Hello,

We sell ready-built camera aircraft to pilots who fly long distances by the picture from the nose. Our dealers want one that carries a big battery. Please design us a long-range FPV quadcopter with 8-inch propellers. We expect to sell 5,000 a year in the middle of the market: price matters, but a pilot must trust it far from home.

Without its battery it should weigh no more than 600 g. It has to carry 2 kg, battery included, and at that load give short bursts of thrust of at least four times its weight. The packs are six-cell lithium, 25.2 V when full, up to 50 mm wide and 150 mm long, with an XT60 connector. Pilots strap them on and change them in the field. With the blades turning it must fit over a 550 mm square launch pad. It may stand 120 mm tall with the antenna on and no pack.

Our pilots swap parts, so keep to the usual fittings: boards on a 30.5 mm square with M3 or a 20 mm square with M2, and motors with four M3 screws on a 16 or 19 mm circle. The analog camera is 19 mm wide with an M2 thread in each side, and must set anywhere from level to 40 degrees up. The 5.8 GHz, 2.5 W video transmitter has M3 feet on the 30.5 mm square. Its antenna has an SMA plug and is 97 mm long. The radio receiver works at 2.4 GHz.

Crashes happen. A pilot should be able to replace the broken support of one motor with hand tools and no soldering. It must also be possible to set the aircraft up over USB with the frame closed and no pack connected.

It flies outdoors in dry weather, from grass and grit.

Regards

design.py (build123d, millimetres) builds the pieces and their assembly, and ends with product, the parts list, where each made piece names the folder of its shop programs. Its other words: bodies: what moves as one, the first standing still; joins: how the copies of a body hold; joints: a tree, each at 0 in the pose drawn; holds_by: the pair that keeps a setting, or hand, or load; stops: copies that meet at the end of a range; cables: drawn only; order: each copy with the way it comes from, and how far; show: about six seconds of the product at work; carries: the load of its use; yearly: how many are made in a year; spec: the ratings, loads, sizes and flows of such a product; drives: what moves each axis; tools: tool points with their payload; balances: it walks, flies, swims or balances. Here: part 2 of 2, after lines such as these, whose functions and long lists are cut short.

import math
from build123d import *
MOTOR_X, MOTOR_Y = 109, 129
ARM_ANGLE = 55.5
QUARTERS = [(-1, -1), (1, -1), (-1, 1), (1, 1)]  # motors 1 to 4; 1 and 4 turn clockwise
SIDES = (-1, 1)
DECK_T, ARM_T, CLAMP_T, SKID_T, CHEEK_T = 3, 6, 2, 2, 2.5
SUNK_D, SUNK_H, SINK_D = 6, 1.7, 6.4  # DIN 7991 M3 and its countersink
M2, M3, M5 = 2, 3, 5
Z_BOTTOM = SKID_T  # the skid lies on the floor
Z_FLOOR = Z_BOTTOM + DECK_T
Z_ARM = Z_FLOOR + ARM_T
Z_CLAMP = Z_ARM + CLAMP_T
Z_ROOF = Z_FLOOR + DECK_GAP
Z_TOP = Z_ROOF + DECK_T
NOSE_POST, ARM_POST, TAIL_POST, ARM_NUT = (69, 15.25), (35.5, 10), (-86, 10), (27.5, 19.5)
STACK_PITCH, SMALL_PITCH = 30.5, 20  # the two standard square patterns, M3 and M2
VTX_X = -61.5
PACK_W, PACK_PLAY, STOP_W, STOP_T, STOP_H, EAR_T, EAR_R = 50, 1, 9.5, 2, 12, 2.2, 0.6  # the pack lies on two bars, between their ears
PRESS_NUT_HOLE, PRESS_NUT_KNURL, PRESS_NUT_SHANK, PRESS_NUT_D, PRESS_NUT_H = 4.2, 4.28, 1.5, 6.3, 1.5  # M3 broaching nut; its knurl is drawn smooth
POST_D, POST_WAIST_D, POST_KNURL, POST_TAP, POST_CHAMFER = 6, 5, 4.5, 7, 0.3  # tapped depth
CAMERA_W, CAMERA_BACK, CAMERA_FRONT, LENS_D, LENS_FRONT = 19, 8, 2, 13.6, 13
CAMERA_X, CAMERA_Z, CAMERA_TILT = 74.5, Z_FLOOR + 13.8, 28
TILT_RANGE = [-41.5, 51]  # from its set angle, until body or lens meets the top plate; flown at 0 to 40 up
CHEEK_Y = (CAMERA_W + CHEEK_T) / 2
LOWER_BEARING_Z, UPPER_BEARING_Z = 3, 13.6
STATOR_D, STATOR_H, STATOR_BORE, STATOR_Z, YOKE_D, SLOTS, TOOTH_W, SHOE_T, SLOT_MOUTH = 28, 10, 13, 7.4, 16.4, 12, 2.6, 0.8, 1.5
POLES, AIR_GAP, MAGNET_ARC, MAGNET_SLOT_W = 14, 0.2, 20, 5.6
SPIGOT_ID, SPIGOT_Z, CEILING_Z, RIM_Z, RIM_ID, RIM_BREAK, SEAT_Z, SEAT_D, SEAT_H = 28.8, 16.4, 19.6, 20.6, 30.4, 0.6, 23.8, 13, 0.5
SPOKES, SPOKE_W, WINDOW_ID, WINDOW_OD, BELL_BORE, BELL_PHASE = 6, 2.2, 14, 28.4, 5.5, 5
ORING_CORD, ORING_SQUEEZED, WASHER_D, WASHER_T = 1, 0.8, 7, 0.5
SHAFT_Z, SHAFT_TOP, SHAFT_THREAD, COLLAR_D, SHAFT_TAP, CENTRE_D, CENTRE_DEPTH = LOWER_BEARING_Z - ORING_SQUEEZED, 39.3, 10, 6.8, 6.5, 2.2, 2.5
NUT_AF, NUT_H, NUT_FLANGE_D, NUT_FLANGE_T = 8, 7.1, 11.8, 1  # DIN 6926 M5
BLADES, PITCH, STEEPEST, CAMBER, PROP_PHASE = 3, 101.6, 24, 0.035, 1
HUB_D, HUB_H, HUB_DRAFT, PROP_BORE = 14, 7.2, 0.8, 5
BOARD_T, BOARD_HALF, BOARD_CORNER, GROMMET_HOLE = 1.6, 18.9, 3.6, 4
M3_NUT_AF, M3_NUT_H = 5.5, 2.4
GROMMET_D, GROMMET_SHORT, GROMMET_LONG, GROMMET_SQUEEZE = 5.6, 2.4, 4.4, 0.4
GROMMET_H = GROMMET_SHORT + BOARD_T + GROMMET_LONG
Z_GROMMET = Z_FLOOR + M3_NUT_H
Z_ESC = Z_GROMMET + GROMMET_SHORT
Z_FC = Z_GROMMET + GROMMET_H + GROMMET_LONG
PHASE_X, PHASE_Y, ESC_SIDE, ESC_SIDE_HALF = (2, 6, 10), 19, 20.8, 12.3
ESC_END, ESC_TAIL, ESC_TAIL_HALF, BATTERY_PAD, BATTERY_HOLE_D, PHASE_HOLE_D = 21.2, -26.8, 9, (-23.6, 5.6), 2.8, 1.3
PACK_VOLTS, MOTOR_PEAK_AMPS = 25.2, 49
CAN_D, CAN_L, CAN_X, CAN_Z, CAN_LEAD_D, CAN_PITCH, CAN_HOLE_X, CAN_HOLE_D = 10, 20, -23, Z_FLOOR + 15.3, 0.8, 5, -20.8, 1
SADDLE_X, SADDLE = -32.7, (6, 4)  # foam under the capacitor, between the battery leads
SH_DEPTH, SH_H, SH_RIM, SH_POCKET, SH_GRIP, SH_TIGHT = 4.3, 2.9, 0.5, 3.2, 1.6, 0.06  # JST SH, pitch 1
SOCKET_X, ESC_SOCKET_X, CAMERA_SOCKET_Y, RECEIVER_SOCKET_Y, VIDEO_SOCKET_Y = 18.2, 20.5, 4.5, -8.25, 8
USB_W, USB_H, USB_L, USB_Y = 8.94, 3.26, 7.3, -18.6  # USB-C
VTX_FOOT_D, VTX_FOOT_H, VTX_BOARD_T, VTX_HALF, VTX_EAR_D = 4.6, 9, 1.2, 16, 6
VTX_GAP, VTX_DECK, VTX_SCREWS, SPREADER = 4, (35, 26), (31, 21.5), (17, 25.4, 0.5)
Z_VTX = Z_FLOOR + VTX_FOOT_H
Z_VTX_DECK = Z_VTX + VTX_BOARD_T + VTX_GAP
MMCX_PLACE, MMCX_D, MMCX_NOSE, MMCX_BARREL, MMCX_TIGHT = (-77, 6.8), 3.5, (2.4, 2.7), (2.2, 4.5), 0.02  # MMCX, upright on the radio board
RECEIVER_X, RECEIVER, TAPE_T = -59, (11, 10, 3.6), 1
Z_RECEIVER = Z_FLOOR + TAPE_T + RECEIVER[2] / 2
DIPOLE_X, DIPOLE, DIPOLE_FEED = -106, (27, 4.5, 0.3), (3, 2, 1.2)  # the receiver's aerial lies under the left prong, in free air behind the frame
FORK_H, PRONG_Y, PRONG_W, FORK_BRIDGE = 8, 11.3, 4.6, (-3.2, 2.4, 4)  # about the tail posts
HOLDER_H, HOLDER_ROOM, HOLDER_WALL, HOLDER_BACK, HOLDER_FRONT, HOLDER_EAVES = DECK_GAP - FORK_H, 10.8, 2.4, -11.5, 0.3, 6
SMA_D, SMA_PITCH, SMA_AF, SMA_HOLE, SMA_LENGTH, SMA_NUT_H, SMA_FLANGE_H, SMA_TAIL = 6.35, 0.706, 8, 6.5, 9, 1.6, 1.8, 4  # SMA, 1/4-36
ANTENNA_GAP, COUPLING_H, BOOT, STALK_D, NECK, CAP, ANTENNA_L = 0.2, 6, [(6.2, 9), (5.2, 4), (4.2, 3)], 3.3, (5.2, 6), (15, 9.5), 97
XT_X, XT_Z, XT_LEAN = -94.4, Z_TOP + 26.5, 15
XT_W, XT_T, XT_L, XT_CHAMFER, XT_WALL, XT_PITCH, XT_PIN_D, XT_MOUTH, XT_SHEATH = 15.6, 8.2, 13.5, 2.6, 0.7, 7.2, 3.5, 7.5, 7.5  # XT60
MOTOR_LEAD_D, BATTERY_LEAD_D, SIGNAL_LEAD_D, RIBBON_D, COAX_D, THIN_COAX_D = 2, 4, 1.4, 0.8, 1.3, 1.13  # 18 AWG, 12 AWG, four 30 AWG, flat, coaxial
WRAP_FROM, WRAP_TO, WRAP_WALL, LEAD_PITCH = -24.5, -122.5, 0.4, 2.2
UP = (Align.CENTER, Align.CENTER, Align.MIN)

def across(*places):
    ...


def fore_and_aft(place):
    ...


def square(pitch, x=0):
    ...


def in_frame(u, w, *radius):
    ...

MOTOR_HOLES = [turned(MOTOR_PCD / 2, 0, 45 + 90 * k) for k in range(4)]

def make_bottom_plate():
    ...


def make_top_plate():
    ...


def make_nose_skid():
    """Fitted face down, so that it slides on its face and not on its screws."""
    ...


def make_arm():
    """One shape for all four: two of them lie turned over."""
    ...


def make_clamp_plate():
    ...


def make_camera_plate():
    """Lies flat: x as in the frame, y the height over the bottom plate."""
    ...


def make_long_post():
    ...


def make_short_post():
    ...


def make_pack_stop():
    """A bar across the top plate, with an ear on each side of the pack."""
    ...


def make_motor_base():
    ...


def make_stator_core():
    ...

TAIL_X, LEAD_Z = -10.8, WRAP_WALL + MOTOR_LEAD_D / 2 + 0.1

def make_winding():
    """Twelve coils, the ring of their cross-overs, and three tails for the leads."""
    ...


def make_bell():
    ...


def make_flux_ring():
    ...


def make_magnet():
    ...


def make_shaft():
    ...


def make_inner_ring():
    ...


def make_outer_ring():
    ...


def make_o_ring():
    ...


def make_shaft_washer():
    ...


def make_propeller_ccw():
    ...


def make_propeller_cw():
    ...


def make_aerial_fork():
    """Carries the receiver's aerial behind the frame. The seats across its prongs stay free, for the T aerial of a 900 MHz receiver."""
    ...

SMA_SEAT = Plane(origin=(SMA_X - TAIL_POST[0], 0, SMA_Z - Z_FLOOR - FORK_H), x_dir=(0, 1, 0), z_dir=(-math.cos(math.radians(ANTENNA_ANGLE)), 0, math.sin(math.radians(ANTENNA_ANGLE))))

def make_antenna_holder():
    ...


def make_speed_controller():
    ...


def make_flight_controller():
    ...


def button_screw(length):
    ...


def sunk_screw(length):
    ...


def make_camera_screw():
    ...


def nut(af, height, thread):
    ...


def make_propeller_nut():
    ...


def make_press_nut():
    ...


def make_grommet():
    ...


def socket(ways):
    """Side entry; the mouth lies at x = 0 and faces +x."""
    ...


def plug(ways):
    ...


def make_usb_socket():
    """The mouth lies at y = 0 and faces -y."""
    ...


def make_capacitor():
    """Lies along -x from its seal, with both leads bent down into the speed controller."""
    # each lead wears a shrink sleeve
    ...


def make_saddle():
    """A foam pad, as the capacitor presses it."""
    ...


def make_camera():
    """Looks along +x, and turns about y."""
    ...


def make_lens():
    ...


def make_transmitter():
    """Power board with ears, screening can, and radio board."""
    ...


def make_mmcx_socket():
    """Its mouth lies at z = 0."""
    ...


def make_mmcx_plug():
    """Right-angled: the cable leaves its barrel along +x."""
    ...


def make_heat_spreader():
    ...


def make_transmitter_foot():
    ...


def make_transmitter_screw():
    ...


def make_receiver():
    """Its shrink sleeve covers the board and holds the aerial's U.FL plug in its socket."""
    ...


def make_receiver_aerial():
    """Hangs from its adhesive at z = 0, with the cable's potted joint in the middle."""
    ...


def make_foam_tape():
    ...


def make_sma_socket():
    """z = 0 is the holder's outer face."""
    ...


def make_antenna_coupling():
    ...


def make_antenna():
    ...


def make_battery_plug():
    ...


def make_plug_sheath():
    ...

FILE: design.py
def make_plug_pin():
    with BuildPart() as pin:
        with Locations((0, 0, XT_SHEATH - 3)):
            Cylinder(XT_PIN_D / 2, XT_L + 2.3, align=UP)
        fillet(pin.edges().sort_by(Axis.Z)[-1], 0.5)
        with Locations((0, 0, XT_SHEATH + XT_L)):
            Hole(0.8, XT_MOUTH - 2)
    return pin.part


def make_lead_wrap():
    """Flat sleeve over a motor's three leads, about the motor axis."""
    bore = MOTOR_LEAD_D + 0.2
    with BuildPart() as wrap:
        with BuildSketch(Plane.YZ.offset(WRAP_TO)):
            with Locations((0, LEAD_Z)):
                RectangleRounded(2 * LEAD_PITCH + bore + 4 * WRAP_WALL, 2 * LEAD_Z, 1)
                SlotCenterToCenter(2 * LEAD_PITCH + 0.6, bore, mode=Mode.SUBTRACT)
        extrude(amount=WRAP_FROM - WRAP_TO)
    return wrap.part


# ================================================================ places
FLIP = Rot(180, 0, 0)
STATORS = [Pos(a * MOTOR_X, b * MOTOR_Y, Z_ARM) * Rot(0, 0, b * (ARM_ANGLE if a > 0 else 180 - ARM_ANGLE)) for a, b in QUARTERS]
ARMS = [at * (Pos(0, 0, -ARM_T) if a == b else FLIP) for at, (a, b) in zip(STATORS, QUARTERS)]
ROTORS = [Pos(a * MOTOR_X, b * MOTOR_Y, Z_ARM) * Rot(0, 0, BELL_PHASE) for a, b in QUARTERS]
PROPELLERS = [at * Pos(0, 0, SEAT_Z) * Rot(0, 0, PROP_PHASE - BELL_PHASE) for at in ROTORS]
CAMERA = Pos(CAMERA_X, 0, CAMERA_Z) * Rot(0, -CAMERA_TILT, 0)
HOLDER = Pos(TAIL_POST[0], 0, Z_FLOOR + FORK_H)
SMA = HOLDER * SMA_SEAT.location
ANTENNA = SMA * Pos(0, 0, SMA_NUT_H + ANTENNA_GAP)
XT60 = Pos(XT_X, 0, XT_Z) * Rot(0, -XT_LEAN, 0)
WIDE_SOCKETS = [Pos(ESC_SOCKET_X, 0, Z_ESC + BOARD_T), Pos(SOCKET_X, 0, Z_FC) * FLIP]
SMALL_SOCKETS = [Pos(SOCKET_X, CAMERA_SOCKET_Y, Z_FC + BOARD_T), Pos(-SOCKET_X, VIDEO_SOCKET_Y, Z_FC + BOARD_T) * Rot(0, 0, 180)]
RECEIVER_SOCKET = Pos(-SOCKET_X, RECEIVER_SOCKET_Y, Z_FC + BOARD_T) * Rot(0, 0, 180)
VTX_SOCKET = Pos(VTX_X + VTX_HALF, VIDEO_SOCKET_Y, Z_VTX + VTX_BOARD_T)
MMCX = Pos(*MMCX_PLACE, Z_VTX_DECK + VTX_BOARD_T + MMCX_D)


def from_below(places, z=Z_BOTTOM):
    return [Pos(x, y, z) * FLIP for x, y in places]


if __name__ == "__main__":
    arm, clamp_plate, camera_plate, long_post, short_post = make_arm(), make_clamp_plate(), make_camera_plate(), make_long_post(), make_short_post()
    base, core, winding, bell, flux_ring, magnet, shaft = make_motor_base(), make_stator_core(), make_winding(), make_bell(), make_flux_ring(), make_magnet(), make_shaft()
    inner_ring, outer_ring, o_ring, washer = make_inner_ring(), make_outer_ring(), make_o_ring(), make_shaft_washer()
    cw, ccw, propeller_nut, wrap = make_propeller_cw(), make_propeller_ccw(), make_propeller_nut(), make_lead_wrap()
    screw = {length: button_screw(length) for length in (6, 8, 10, 14, 16, 25)}
    sunk = {length: sunk_screw(length) for length in (8, 10)}
    camera_screw, press_nut, stack_nut, grommet = make_camera_screw(), make_press_nut(), nut(M3_NUT_AF, M3_NUT_H, M3), make_grommet()
    wide_socket, wide_plug, small_socket, small_plug = socket(8), plug(8), socket(4), plug(4)
    foot, head, pin, pack_stop = make_transmitter_foot(), make_transmitter_screw(), make_plug_pin(), make_pack_stop()
    assembly = Compound(children=[
        Pos(0, 0, Z_BOTTOM) * make_bottom_plate(),  # Bottom plate-1
        Pos(0, 0, Z_ROOF) * make_top_plate(),  # Top plate-1
        Pos(0, 0, Z_BOTTOM) * FLIP * make_nose_skid(),  # Nose skid-1
        *[at * arm for at in ARMS],  # Arm
        *[Pos(0, 0, Z_ARM) * Rot(0, 0, angle) * clamp_plate for angle in (180, 0)],  # Clamp plate
        *[Pos(0, side * CHEEK_Y + CHEEK_T / 2, Z_FLOOR) * Rot(90, 0, 0) * camera_plate for side in SIDES],  # Camera plate
        *[Pos(x, y, Z_FLOOR) * long_post for x, y in across(NOSE_POST, TAIL_POST)],  # Long post
        *[Pos(x, y, Z_CLAMP) * short_post for x, y in fore_and_aft(ARM_POST)],  # Short post
        *[Pos(x, y, Z_CLAMP) * press_nut for x, y in fore_and_aft(ARM_NUT)],  # Press nut
        *[at * screw[14] for at in from_below(fore_and_aft(ARM_NUT))],  # Arm screw
        *[at * screw[16] for at in from_below(fore_and_aft(ARM_POST))],  # Post screw
        *[at * sunk[10] for at in from_below(across(NOSE_POST), 0)],  # Nose screw
        *[at * screw[8] for at in from_below(across(TAIL_POST) + square(STACK_PITCH, VTX_X))],  # Tail screw
        *[Pos(x, y, Z_TOP) * sunk[8] for x, y in across(NOSE_POST, TAIL_POST)],  # Top screw
        *[Pos(side * ARM_POST[0], 0, Z_TOP) * pack_stop for side in SIDES],  # Pack stop
        *[Pos(x, y, Z_TOP + STOP_T) * sunk[10] for x, y in fore_and_aft(ARM_POST)],  # Stop screw
        *[at * base for at in STATORS],  # Motor base
        *[at * core for at in STATORS],  # Stator core
        *[at * winding for at in STATORS],  # Stator winding
        *[at * Pos(0, 0, z) * outer_ring for at in STATORS for z in (LOWER_BEARING_Z, UPPER_BEARING_Z)],  # Bearing outer ring
        *[at * hole * screw[10] for at in STATORS for hole in from_below(MOTOR_HOLES, -ARM_T)],  # Motor screw
        *[at * wrap for at in STATORS],  # Lead wrap
        *[at * Pos(0, 0, z) * inner_ring for at in ROTORS for z in (LOWER_BEARING_Z, UPPER_BEARING_Z)],  # Bearing inner ring
        *[at * shaft for at in ROTORS],  # Motor shaft
        *[at * bell for at in ROTORS],  # Motor bell
        *[at * flux_ring for at in ROTORS],  # Flux ring
        *[at * Rot(0, 0, k * 360 / POLES) * magnet for at in ROTORS for k in range(POLES)],  # Rotor magnet
        *[at * Pos(0, 0, SHAFT_Z + ORING_SQUEEZED / 2) * o_ring for at in ROTORS],  # Preload O-ring
        *[at * Pos(0, 0, SHAFT_Z - WASHER_T) * washer for at in ROTORS],  # Shaft washer
        *[at * Pos(0, 0, SHAFT_Z - WASHER_T) * FLIP * screw[6] for at in ROTORS],  # Shaft screw
        *[at * cw for at, (a, b) in zip(PROPELLERS, QUARTERS) if a == b],  # Propeller CW
        *[at * ccw for at, (a, b) in zip(PROPELLERS, QUARTERS) if a != b],  # Propeller CCW
        *[at * Pos(0, 0, HUB_H) * propeller_nut for at in PROPELLERS],  # Propeller nut
        *[at * screw[25] for at in from_below(square(STACK_PITCH))],  # Stack screw
        *[Pos(x, y, Z_FLOOR) * stack_nut for x, y in square(STACK_PITCH)],  # Stack nut
        *[Pos(x, y, Z_GROMMET + 2 * GROMMET_H - GROMMET_SQUEEZE) * stack_nut for x, y in square(STACK_PITCH)],  # Nylon nut
        *[Pos(x, y, Z_GROMMET) * way * grommet for way in (Pos(), Pos(0, 0, 2 * GROMMET_H) * FLIP) for x, y in square(STACK_PITCH)],  # Grommet
        Pos(0, 0, Z_ESC) * make_speed_controller(),  # Speed controller-1
        Pos(0, 0, Z_FC) * make_flight_controller(),  # Flight controller-1
        Pos(CAN_X, 0, CAN_Z) * make_capacitor(),  # Capacitor-1
        Pos(SADDLE_X, 0, Z_CLAMP) * make_saddle(),  # Capacitor pad-1
        Pos(0, USB_Y, Z_FC + BOARD_T) * make_usb_socket(),  # USB socket-1
        *[at * wide_socket for at in WIDE_SOCKETS],  # Stack socket
        *[at * wide_plug for at in WIDE_SOCKETS],  # Stack plug
        *[at * small_socket for at in SMALL_SOCKETS],  # Signal socket
        VTX_SOCKET * small_socket,  # Transmitter socket-1
        *[at * small_plug for at in SMALL_SOCKETS + [VTX_SOCKET]],  # Signal plug
        RECEIVER_SOCKET * socket(5),  # Receiver socket-1
        RECEIVER_SOCKET * plug(5),  # Receiver plug-1
        Pos(VTX_X, 0, Z_VTX) * make_transmitter(),  # Video transmitter-1
        Pos(VTX_X, 0, Z_VTX_DECK + VTX_BOARD_T) * make_heat_spreader(),  # Transmitter heat spreader-1
        *[Pos(x, y, Z_VTX) * foot for x, y in square(STACK_PITCH, VTX_X)],  # Transmitter foot
        *[Pos(VTX_X + a * VTX_SCREWS[0] / 2, b * VTX_SCREWS[1] / 2, Z_VTX_DECK + VTX_BOARD_T) * head for a, b in QUARTERS],  # Transmitter screw
        MMCX * make_mmcx_socket(),  # Transmitter aerial socket-1
        MMCX * make_mmcx_plug(),  # Pigtail plug-1
        Pos(RECEIVER_X, 0, Z_FLOOR) * make_foam_tape(),  # Foam tape-1
        Pos(RECEIVER_X, 0, Z_RECEIVER) * make_receiver(),  # Receiver-1
        Pos(DIPOLE_X, PRONG_Y, Z_FLOOR) * make_receiver_aerial(),  # Receiver aerial-1
        CAMERA * make_camera(),  # Camera-1
        CAMERA * make_lens(),  # Camera lens-1
        *[Pos(CAMERA_X, side * (CAMERA_W / 2 + CHEEK_T), CAMERA_Z) * Rot(-side * 90, 0, 0) * camera_screw for side in SIDES],  # Camera screw
        Pos(TAIL_POST[0], 0, Z_FLOOR) * make_aerial_fork(),  # Aerial fork-1
        HOLDER * make_antenna_holder(),  # Antenna holder-1
        SMA * make_sma_socket(),  # SMA socket-1
        SMA * nut(SMA_AF, SMA_NUT_H, SMA_D),  # SMA nut-1
        ANTENNA * make_antenna_coupling(),  # Antenna coupling-1
        ANTENNA * make_antenna(),  # Antenna-1
        XT60 * make_battery_plug(),  # Battery plug-1
        XT60 * make_plug_sheath(),  # Battery plug sheath-1
        *[XT60 * Pos(x, y, 0) * pin for x, y in across((0, XT_PITCH / 2))],  # Battery plug pin
    ])


# ================================================================ product
def copies(name, *numbers):
    return [f"{name}-{n}" for n in numbers]


def every(name, count):
    return copies(name, *range(1, count + 1))


def of_motor(name, motor, count):
    return copies(name, *range((motor - 1) * count + 1, motor * count + 1))


def thread(male, d, pitch, start, end):
    return {"male": male, "d": d, "pitch": pitch, "from": list(start), "to": list(end)}


def lead(corners, d, finish, first="frame"):
    """A cable along straight runs between these corners, bent at each to a radius of about three cable diameters."""
    p = [Vector(c) for c in corners]
    ways = [(b - a).normalized() for a, b in zip(p, p[1:])]
    through = [(p[0], ways[0])]
    for corner, a, b in zip(p[1:], ways, ways[1:]):
        setback = 3.15 * d * math.tan(math.radians(a.get_angle(b)) / 2)
        through += [(corner - a * setback, a), (corner + b * setback, b)]
    through.append((p[-1], ways[-1]))
    return {"d": d, "finish": finish, "through": [[first if k == 0 else "frame", list(at), list(way)] for k, (at, way) in enumerate(through)]}


def spot(place, x=0, y=0, z=0):
    return (place * Pos(x, y, z)).position


def motor_lead(a, b, k):
    """From the winding along the arm, over the clamp plate and round the stack's corner to its pad; k = 0 is nearest that corner."""
    w, low, high = (1 - k) * LEAD_PITCH, Z_ARM + LEAD_Z, Z_CLAMP + 4.1
    lane, pad = 10.6 - k * LEAD_PITCH, PHASE_X[2 - k]
    u = (lane - MOTOR_Y - w * math.cos(math.radians(ARM_ANGLE))) / math.sin(math.radians(ARM_ANGLE))
    corners = [(*in_frame(TAIL_X, w), low), (*in_frame(WRAP_TO - 1.5, w), low), (*in_frame(WRAP_TO - 7.5, w), high - 1), (*in_frame(u, w), high), (pad, lane, high),
               (pad, PHASE_Y, Z_ESC + BOARD_T + MOTOR_LEAD_D / 2)]
    return lead([(a * x, b * y, z) for x, y, z in corners], MOTOR_LEAD_D, "black rubber")


def battery_lead(side, finish):
    """From its pad over the rear clamp plate, past the receiver under the transmitter, and up through the top plate's notch."""
    r = BATTERY_LEAD_D / 2 + 0.1
    lane = RECEIVER[1] / 2 + r
    corners = [(*BATTERY_PAD, Z_ESC + BOARD_T + r), (-29, 4.9, Z_CLAMP + r), (-39, 4.9, Z_CLAMP + r), (-50, lane, Z_FLOOR + r), (-66, lane, Z_FLOOR + r), (-83.1, 3.3, Z_FLOOR + r),
               (-83.1, 2.6, Z_TOP + 1)]
    return lead([(x, side * y, z) for x, y, z in corners] + [spot(XT60, 0, side * XT_PITCH / 2, z) for z in (-10, XT_SHEATH - 3)], BATTERY_LEAD_D, finish)


def pigtail():
    """From the MMCX plug in a loop over the transmitter, and between the battery leads into the SMA socket."""
    start, tail = spot(MMCX, MMCX_BARREL[1], 0, MMCX_D / 2), -HOLDER_WALL - SMA_FLANGE_H - SMA_TAIL
    bight = start + Vector(4.2, 0, 0)
    return lead([start, bight, bight + Vector(0, -8.6, 2), (-75, -1.4, bight.Z + 1.2), spot(SMA, 0, 0, tail - 3.5), spot(SMA, 0, 0, tail)], COAX_D, "black rubber")


def plug_end(place, out=0):
    return spot(place, SH_GRIP + out, 0, SH_H / 2)


MOTORS = (1, 2, 3, 4)
PROPELLER_OF = {1: "Propeller CW-1", 2: "Propeller CCW-1", 3: "Propeller CCW-2", 4: "Propeller CW-2"}
ABOVE, BELOW, PEAK_THRUST = [0, 0, 1], [0, 0, -1], 29
ANTENNA_WAY = list(SMA_SEAT.z_dir)
CARBON = {"material": "carbon fibre laminate", "finish": "#303032 plastic"}
STEEL = {"finish": "steel"}
STATOR = "wound brushless stator 2810, 12 slots, 1280 KV, 25.2 V 49 A"
VTX = "video transmitter 5.8 GHz 2.5 W, 7 to 36 V, 30.5 mm feet"
CAM = "analog FPV camera 19 mm, 5 V 0.5 W"
AERIAL = "5.8 GHz RHCP antenna with SMA plug"
XT = "XT60H battery plug, male, 60 A"


def put(names, way=ABOVE, travel=40):
    return {"put": names, "from": way, "travel": travel}


def motor_steps(m):
    lower, upper = ([f"Bearing outer ring-{n}", f"Bearing inner ring-{n}"] for n in (2 * m - 1, 2 * m))
    # A rotor's fourteen magnets go in together, from a loading sleeve.
    return [
        {"group": f"stator {m}", "steps": [{"put": [f"Motor base-{m}"]}, put(lower, BELOW, 15), put(upper, ABOVE, 15), put([f"Stator core-{m}", f"Stator winding-{m}"], ABOVE, 25)]},
        put([f"@stator {m}"]),
        put(of_motor("Motor screw", m, 4), BELOW, 15),
        {"group": f"rotor {m}", "steps": [{"put": [f"Motor bell-{m}"]}, put([f"Motor shaft-{m}"], BELOW, 30), put([f"Flux ring-{m}"], BELOW, 25), put(of_motor("Rotor magnet", m, POLES), BELOW, 20)]},
        put([f"@rotor {m}"]),  # balanced first to G2.5, with putty inside the flux ring, which is left off
        *[put([f"{name}-{m}"], BELOW, 15) for name in ("Preload O-ring", "Shaft washer", "Shaft screw")],
    ]


product = {
    "name": "Long-range FPV quadcopter, 8 inch",
    "yearly": 5000,
    "pieces": {
        "Bottom plate": {"folder": "bottom_plate", **CARBON},
        "Top plate": {"folder": "top_plate", **CARBON},
        "Nose skid": {"folder": "nose_skid", **CARBON},
        "Arm": {"folder": "arm", **CARBON},
        "Clamp plate": {"folder": "clamp_plate", **CARBON},
        "Camera plate": {"folder": "camera_plate", **CARBON},
        "Long post": {"folder": "long_post", "material": "aluminium 6061-T6", "finish": "grey anodised"},
        "Short post": {"folder": "short_post", "material": "aluminium 6061-T6", "finish": "grey anodised"},
        "Motor base": {"folder": "motor_base", "material": "aluminium 7075-T6", "finish": "black anodised"},
        "Motor bell": {"folder": "motor_bell", "material": "aluminium 7075-T6", "finish": "black anodised"},
        "Flux ring": {"folder": "flux_ring", "material": "mild steel S235", "finish": "black paint"},
        "Motor shaft": {"folder": "motor_shaft", "material": "stainless steel 420", "finish": "steel"},
        "Propeller CW": {"folder": "propeller_cw", "material": "PA6-GF30", "finish": "#403e3d plastic"},
        "Propeller CCW": {"folder": "propeller_ccw", "material": "PA6-GF30", "finish": "#403e3d plastic"},
        "Aerial fork": {"folder": "aerial_fork", "material": "TPU", "finish": "black plastic"},
        "Antenna holder": {"folder": "antenna_holder", "material": "TPU", "finish": "black plastic"},
        "Pack stop": {"folder": "pack_stop", "material": "PA6-GF30", "finish": "black plastic"},
        "Speed controller": {"folder": "speed_controller", "material": "FR4", "finish": "black plastic"},
        "Flight controller": {"folder": "flight_controller", "material": "FR4", "finish": "black plastic"},
        "Press nut": {"bought": "broaching nut M3 for laminate, knurled shank for a 4.2 hole", "material": "steel", "finish": "blackened steel", "grams": 0.35,
                      "threads": [thread(False, M3, 0.5, (0, 0, -PRESS_NUT_SHANK), (0, 0, PRESS_NUT_H))]},
        "Arm screw": {"bought": "ISO7380 M3x14", "finish": "blackened steel"},
        "Post screw": {"bought": "ISO7380 M3x16", **STEEL},
        "Nose screw": {"bought": "countersunk socket screw DIN 7991 M3 x 10", "material": "steel", **STEEL, "grams": 0.55, "threads": [thread(True, M3, 0.5, (0, 0, -SUNK_H), (0, 0, -10))]},
        "Tail screw": {"bought": "ISO7380 M3x8", **STEEL},
        "Motor screw": {"bought": "ISO7380 M3x10", **STEEL},
        "Shaft screw": {"bought": "ISO7380 M3x6", **STEEL},
        "Stack screw": {"bought": "ISO7380 M3x25", "finish": "blackened steel"},
        "Stack nut": {"bought": "ISO4032 M3", "finish": "blackened steel"},
        "Nylon nut": {"bought": "self-locking nylon hexagon nut M3", "material": "PA6", "finish": "black plastic", "grams": 0.05,
                      "threads": [thread(False, M3, 0.5, (0, 0, 0), (0, 0, M3_NUT_H))]},
        "Camera screw": {"bought": "socket cap screw ISO 4762 M2 x 5 with locking patch", "material": "steel", "finish": "blackened steel", "grams": 0.27,
                         "threads": [thread(True, M2, 0.4, (0, 0, 0), (0, 0, -5))]},
        "Top screw": {"bought": "countersunk socket screw DIN 7991 M3 x 8", "material": "steel", **STEEL, "grams": 0.45, "threads": [thread(True, M3, 0.5, (0, 0, -SUNK_H), (0, 0, -8))]},
        "Stop screw": {"bought": "countersunk socket screw DIN 7991 M3 x 10", "material": "steel", **STEEL, "grams": 0.55, "threads": [thread(True, M3, 0.5, (0, 0, -SUNK_H), (0, 0, -10))]},
        "Shaft washer": {"bought": "ISO7089 M3"},
        "Preload O-ring": {"bought": "ORING 5x1"},
        "Bearing outer ring": {"bought": "BEARING 685"},
        "Bearing inner ring": {"bought": "BEARING 685"},
        "Stator core": {"bought": STATOR, "material": "silicon steel", "finish": "#1f3d2c paint", "grams": 16},
        "Stator winding": {"bought": STATOR, "material": "copper", "finish": "copper", "grams": 12},
        "Rotor magnet": {"bought": "arc magnet N52H, 10 x 5.1 x 1", "material": "neodymium", "finish": "nickel", "grams": 0.39},
        "Propeller nut": {"bought": "flanged nylon-insert lock nut DIN 6926 M5", "material": "steel", "finish": "blackened steel", "grams": 1.8,
                          "threads": [thread(False, M5, 0.8, (0, 0, 0), (0, 0, NUT_H))]},
        "Lead wrap": {"bought": "flat adhesive cable sleeve 8 x 3", "material": "PVC", "finish": "#2a2a2c plastic", "grams": 1.1},
        "Grommet": {"bought": "silicone damping grommet M3 for a 4 mm hole", "material": "silicone", "finish": "black rubber", "grams": 0.15},
        "Capacitor": {"bought": "low-ESR electrolytic capacitor 1000 uF 35 V, 10 x 20", "material": "aluminium", "finish": "black plastic", "grams": 2.8},
        "Capacitor pad": {"bought": "double-sided foam pad 6 x 4 x 3", "material": "foam", "finish": "black rubber", "grams": 0.03},
        "USB socket": {"bought": "USB-C board socket, 16 pins", "material": "stainless steel", "finish": "nickel", "grams": 0.7},
        "Stack socket": {"bought": "JST SH board socket, 8 ways", "material": "PA6", "finish": "white plastic", "grams": 0.2},
        "Stack plug": {"bought": "JST SH plug, 8 ways", "material": "PA6", "finish": "white plastic", "grams": 0.1},
        "Signal socket": {"bought": "JST SH board socket, 4 ways", "material": "PA6", "finish": "white plastic", "grams": 0.12},
        "Signal plug": {"bought": "JST SH plug, 4 ways", "material": "PA6", "finish": "white plastic", "grams": 0.06},
        "Receiver socket": {"bought": "JST SH board socket, 5 ways", "material": "PA6", "finish": "white plastic", "grams": 0.14},
        "Receiver plug": {"bought": "JST SH plug, 5 ways", "material": "PA6", "finish": "white plastic", "grams": 0.07},
        "Video transmitter": {"bought": VTX, "material": "FR4", "finish": "#1c1a17 plastic", "grams": 12},
        "Transmitter heat spreader": {"bought": VTX, "material": "copper", "finish": "gold", "grams": 1.9},
        "Transmitter foot": {"bought": VTX, "material": "brass", "finish": "#6a6a6c paint", "grams": 1, "threads": [thread(False, M3, 0.5, (0, 0, -VTX_FOOT_H), (0, 0, POST_TAP - VTX_FOOT_H))]},
        "Transmitter screw": {"bought": VTX, "material": "steel", **STEEL, "grams": 0.04},  # only the head
        "Transmitter socket": {"bought": VTX, "material": "PA6", "finish": "white plastic", "grams": 0.12},
        "Transmitter aerial socket": {"bought": VTX, "material": "brass", "finish": "gold", "grams": 0.2},
        "Pigtail plug": {"bought": "right-angle MMCX plug, crimped on the pigtail", "material": "brass", "finish": "gold", "grams": 0.5},
        "Foam tape": {"bought": "double-sided foam tape 1 mm", "material": "foam", "finish": "black rubber", "grams": 0.05},
        "Receiver": {"bought": "2.4 GHz long-range radio-control receiver with U.FL aerial socket, 5 V 0.3 W", "material": "FR4", "finish": "black plastic", "grams": 0.7},
        "Receiver aerial": {"bought": "adhesive flexible 2.4 GHz dipole, 2 dBi, on 1.13 coaxial cable with U.FL plug", "material": "FR4", "finish": "black plastic", "grams": 0.3},
        "Camera": {"bought": CAM, "material": "ABS", "finish": "black plastic", "grams": 5,
                   "threads": [thread(False, M2, 0.4, (0, side * CAMERA_W / 2, 0), (0, side * (CAMERA_W / 2 - 3.5), 0)) for side in SIDES]},
        "Camera lens": {"bought": CAM, "material": "glass", "finish": "#14181c plastic", "grams": 0.1},
        "SMA socket": {"bought": "SMA bulkhead socket on an MMCX pigtail", "material": "brass", "finish": "gold", "grams": 2.6,
                       "threads": [thread(True, SMA_D, SMA_PITCH, (0, 0, -HOLDER_WALL), (0, 0, SMA_LENGTH - HOLDER_WALL))]},

        "SMA nut": {"bought": "SMA panel nut 1/4-36", "material": "brass", "finish": "gold", "grams": 0.3, "threads": [thread(False, SMA_D, SMA_PITCH, (0, 0, 0), (0, 0, SMA_NUT_H))]},
        "Antenna coupling": {"bought": AERIAL, "material": "brass", "finish": "gold", "grams": 1.5,
                             "threads": [thread(False, SMA_D, SMA_PITCH, (0, 0, 0), (0, 0, SMA_LENGTH - HOLDER_WALL - SMA_NUT_H - ANTENNA_GAP))]},
        "Antenna": {"bought": AERIAL, "material": "PC", "finish": "black plastic", "grams": 5},
        "Battery plug": {"bought": XT, "material": "PA6", "finish": "black plastic", "grams": 1.5},
        "Battery plug sheath": {"bought": XT, "material": "PA6", "finish": "#38383a plastic", "grams": 0.6},
        "Battery plug pin": {"bought": XT, "material": "brass", "finish": "gold", "grams": 1.1},
    },
    "bodies": {
        "frame": ["Bottom plate-1"],
        **{f"rotor {m}": [*[f"{name}-{m}" for name in ("Motor shaft", "Motor bell", "Flux ring", "Preload O-ring", "Shaft washer", "Shaft screw", "Propeller nut")], PROPELLER_OF[m],
                          *of_motor("Rotor magnet", m, POLES), *of_motor("Bearing inner ring", m, 2)] for m in MOTORS},
        "camera": ["Camera-1", "Camera lens-1", *every("Camera screw", 2)],
    },
    "joins": [
        *[[f"Press nut-{n}", f"Clamp plate-{2 if n < 3 else 1}", "press"] for n in range(1, 5)],
        *[[ring, f"Motor base-{m}", "press"] for m in MOTORS for ring in of_motor("Bearing outer ring", m, 2)],
        *[[f"Stator core-{m}", f"Motor base-{m}", "glue"] for m in MOTORS],
        *[[f"Motor shaft-{m}", f"Motor bell-{m}", "press"] for m in MOTORS],
        *[[f"Flux ring-{m}", f"Motor bell-{m}", "glue"] for m in MOTORS],
        *[[magnet, f"Flux ring-{m}", "glue"] for m in MOTORS for magnet in of_motor("Rotor magnet", m, POLES)],
        *[[screw, f"Motor base-{m}", "glue"] for m in MOTORS for screw in of_motor("Motor screw", m, 4)],  # thread locker
        *[[f"Shaft screw-{m}", f"Motor shaft-{m}", "glue"] for m in MOTORS],  # thread locker
        *[[f"Lead wrap-{m}", f"Arm-{m}", "glue"] for m in MOTORS],
        *[["Capacitor pad-1", part, "glue"] for part in ("Clamp plate-1", "Capacitor-1")],
        *[[part, "Speed controller-1", "solder"] for part in ("Capacitor-1", "Stack socket-1")],
        *[[part, "Flight controller-1", "solder"] for part in ("USB socket-1", "Stack socket-2", "Receiver socket-1", *every("Signal socket", 2))],
        # the plugs hold by their friction lock and come out by hand
        *[[f"Stack plug-{n}", f"Stack socket-{n}", "press"] for n in (1, 2)],
        *[[*both, "press"] for both in zip(every("Signal plug", 3), every("Signal socket", 2) + ["Transmitter socket-1"])],
        ["Receiver plug-1", "Receiver socket-1", "press"],
        ["Pigtail plug-1", "Transmitter aerial socket-1", "press"],
        *[["Foam tape-1", part, "glue"] for part in ("Bottom plate-1", "Receiver-1")],
        ["Receiver aerial-1", "Aerial fork-1", "glue"],
    ],
    "joints": [
        *[{"name": f"motor {m}", "type": "hinge", "on": "frame", "moves": f"rotor {m}", "at": [a * MOTOR_X, b * MOTOR_Y, Z_ARM + STATOR_Z], "axis": [0, 0, -a * b]} for m, (a, b) in zip(MOTORS, QUARTERS)],
        {"name": "camera tilt", "type": "hinge", "on": "frame", "moves": "camera", "at": [CAMERA_X, 0, CAMERA_Z], "axis": [0, -1, 0], "range": TILT_RANGE,
         "holds_by": ["Camera-1", "Camera plate-1"]},  # each screw clamps it to its own side plate
    ],
    "stops": [{"joint": "camera tilt", "at": end, "between": ["Camera-1", "Top plate-1"]} for end in TILT_RANGE],
    # 1280 rpm a volt is 7.5 mN m an ampere: 0.15 N m at 20 A, 0.37 N m at 49 A; 19000 rpm under the propeller's load
    "drives": [{"joint": f"motor {m}", "by": [f"Stator core-{m}", f"Flux ring-{m}"], "rated": 0.15, "peak": 0.37, "speed": 19000 * 6, "brake": False} for m in MOTORS],
    "tools": [{"on": "Top plate-1", "at": [0, 0, Z_TOP], "payload_kg": 2}],  # the pack included
    "balances": True,
    # Supply: a six-cell pack (not sold with it) on the XT60 plug, 25.2 V, 60 A lasting, 200 A for seconds; two 12 AWG leads to the speed controller.
    # Motors 1 to 4: one bridge each of 40 V, 0.85 milliohm transistors, three 18 AWG leads, 20 A lasting, 49 A peak; they are braked electrically and sensed by back EMF.
    # Speed controller: hot, it loses 9 W with all four at 20 A, and 43 W at 49 A, which warms it 45 K in 10 s; two 26 V clamps and the capacitor take the surges.
    # Stack lead, 8 ways: battery voltage (1 A), ground, current reading and four motor signals to and from the flight controller.
    # 5 V 2 A from the flight controller's converter: camera (5 V, ground, video) and receiver (5 V, ground, serial); 3.3 V 0.5 A for its own chips and gyro.
    # USB: for setting up it feeds the 5 V rail alone; a diode keeps it out of the converter and off the battery rail.
    # Each motor signal passes 330 ohms, which limit what it feeds into the speed controller while that is unpowered.
    # Transmitter lead: battery voltage (0.6 A), ground, video, control; its coaxial pigtail runs from the MMCX plug to the SMA socket.
    # Receiver: a coaxial lead over the fork's bridge to its dipole, outside the frame. Its five-way plug is too wide for the transmitter's socket, which carries battery voltage.
    # Stop: the radio's arming switch or a lost signal stops all four bridges; the plug is the hard disconnect.
    # There is no fuse, which would drop the aircraft: the flight controller reads the shunt and the pack's voltage, and warns the pilot over the video link.
    # After a few seconds above 50 A it cuts the draw to 50 A, which the motors can hold.
    # The carbon edges that the battery leads pass are drawn square; they are rounded by hand and sealed with epoxy before assembly.
    "cables": [
        *[motor_lead(a, b, k) for a, b in QUARTERS for k in range(3)],
        battery_lead(1, "#d92b22 plastic"),
        battery_lead(-1, "black rubber"),
        lead([plug_end(WIDE_SOCKETS[0]), plug_end(WIDE_SOCKETS[0], 4), plug_end(WIDE_SOCKETS[1], 4 + ESC_SOCKET_X - SOCKET_X), plug_end(WIDE_SOCKETS[1])], RIBBON_D, "white plastic"),
        lead([spot(CAMERA, -CAMERA_BACK, 2, 3), spot(CAMERA, -CAMERA_BACK - 5, 2, 3), (57, 3, Z_FLOOR + 2), (49, 3, Z_FLOOR + 2), (43, 3.5, Z_CLAMP + 5), plug_end(SMALL_SOCKETS[0], 8),
              plug_end(SMALL_SOCKETS[0])], SIGNAL_LEAD_D, "black rubber", "camera"),  # its bight is the slack for the tilt
        lead([(RECEIVER_X + RECEIVER[0] / 2, 0, Z_RECEIVER), (-42.5, 0, Z_FLOOR + 1), (-42.5, -11, Z_FLOOR + 1), (-42.5, -7, CAN_Z + 4), (-36, -5.8, CAN_Z + 4), (-30, -5.8, CAN_Z + 4),
              plug_end(RECEIVER_SOCKET, 4), plug_end(RECEIVER_SOCKET)], SIGNAL_LEAD_D, "black rubber"),
        lead([plug_end(SMALL_SOCKETS[1]), plug_end(SMALL_SOCKETS[1], 2), (-28, 3, CAN_Z + 6), (-34.5, 5.5, CAN_Z + 6), plug_end(VTX_SOCKET, 4) - Vector(0, 1, 0), plug_end(VTX_SOCKET)],
             SIGNAL_LEAD_D, "black rubber"),  # its bight leaves the flight controller free on its grommets
        pigtail(),
        lead([(RECEIVER_X - RECEIVER[0] / 2, 0, Z_RECEIVER), (-80, 0, Z_RECEIVER), (-86, 0, Z_FLOOR + 4.8), (-92, 0, Z_FLOOR + 4.8), (-97, 5, Z_FLOOR - 1), (-101, PRONG_Y, Z_FLOOR - 1),
              (DIPOLE_X + DIPOLE_FEED[0] / 2, PRONG_Y, Z_FLOOR - 1)], THIN_COAX_D, "black rubber"),
    ],
    "order": [
        {"put": ["Bottom plate-1"]},
        *[put([arm]) for arm in every("Arm", 4)],
        {"group": "rear clamp", "steps": [{"put": ["Clamp plate-1"]}, put(copies("Press nut", 3, 4), ABOVE, 10)]},
        {"group": "front clamp", "steps": [{"put": ["Clamp plate-2"]}, put(copies("Press nut", 1, 2), ABOVE, 10)]},
        put(["@rear clamp"]), put(["@front clamp"]),
        put(every("Arm screw", 4), BELOW), put(every("Short post", 4)), put(every("Post screw", 4), BELOW),
        put(["Nose skid-1"], BELOW), put(every("Long post", 4)), put(every("Nose screw", 2) + every("Tail screw", 2), BELOW),
        *[step for m in MOTORS for step in motor_steps(m)],
        put(every("Lead wrap", 4)),  # slid over the motor's leads first, then stuck down with them
        put(every("Stack screw", 4), BELOW), put(every("Stack nut", 4)),
        {"group": "speed controller", "steps": [{"put": ["Speed controller-1"]}, put(["Stack socket-1", "Capacitor-1"]), put(every("Grommet", 4), ABOVE, 10)]},
        put(["Capacitor pad-1"]), put(["@speed controller"]),
        {"group": "flight controller", "steps": [{"put": ["Flight controller-1"]}, put(["USB socket-1", "Receiver socket-1", *every("Signal socket", 2)]),
                                                 put(["Stack socket-2"], BELOW), put(copies("Grommet", 5, 6, 7, 8), BELOW, 10)]},
        put(["@flight controller"]), put(every("Nylon nut", 4)),
        put(every("Stack plug", 2), [1, 0, 0], 5),
        put(["Aerial fork-1"]), put(["Foam tape-1"]), put(["Receiver-1"]), put(["Receiver aerial-1"], BELOW, 10), put(["Receiver plug-1"], [-1, 0, 0], 5),
        {"group": "transmitter", "steps": [{"put": ["Video transmitter-1", "Transmitter heat spreader-1", *every("Transmitter foot", 4), *every("Transmitter screw", 4),
                                                    "Transmitter socket-1", "Transmitter aerial socket-1"]}, put(["Signal plug-3"], [1, 0, 0], 10)]},
        put(["@transmitter"]), put(copies("Tail screw", 3, 4, 5, 6), BELOW), put(["Signal plug-2"], [-1, 0, 0], 5),
        {"group": "antenna mount", "steps": [{"put": ["Antenna holder-1"]}, put(["SMA socket-1"], [-v for v in ANTENNA_WAY], 20), put(["SMA nut-1"], ANTENNA_WAY, 15)]},
        put(["@antenna mount"]), put(["Pigtail plug-1"], ABOVE, 10),
        {"group": "nose", "steps": [{"put": ["Camera-1", "Camera lens-1"]}, *[put([f"{name}-{n}"], [0, side, 0], 15) for name in ("Camera plate", "Camera screw") for n, side in zip((1, 2), SIDES)]]},
        put(["@nose"]), put(["Signal plug-1"], [1, 0, 0], 5),
        put(["Top plate-1"]), put(every("Pack stop", 2)), put(every("Top screw", 4) + every("Stop screw", 4)),
        put(["Battery plug-1", "Battery plug sheath-1", *every("Battery plug pin", 2)]),  # it comes in earlier, soldered to the speed controller by its leads
        put(["Antenna coupling-1", "Antenna-1"], ANTENNA_WAY, 15),
        put(list(PROPELLER_OF.values())), put(every("Propeller nut", 4)),
    ],
    "show": [
        {"move": {"camera tilt": -CAMERA_TILT}, "seconds": 0.7},
        {"move": {"camera tilt": 10}, "seconds": 0.8},
        {"move": {f"motor {m}": 360 for m in MOTORS}, "seconds": 1.5},
        {"move": {f"motor {m}": 3600 for m in MOTORS}, "seconds": 3, "steady": True},
    ],
    "carries": [{"on": every("Pack stop", 2), "newtons": 20}],  # the pack is strapped on; pack and straps are left off
    "spec": {"grams": 550, "volts": PACK_VOLTS, "mates": [["Bottom plate-1", f"holes {STACK_PITCH}"], ["Bottom plate-1", f"holes {SMALL_PITCH}"]],
             "loads": [{"on": PROPELLER_OF[m], "newtons": PEAK_THRUST, "way": ABOVE, "at": list(spot(at, 0, 0, HUB_H / 2))} for m, at in zip(MOTORS, PROPELLERS)]},
}
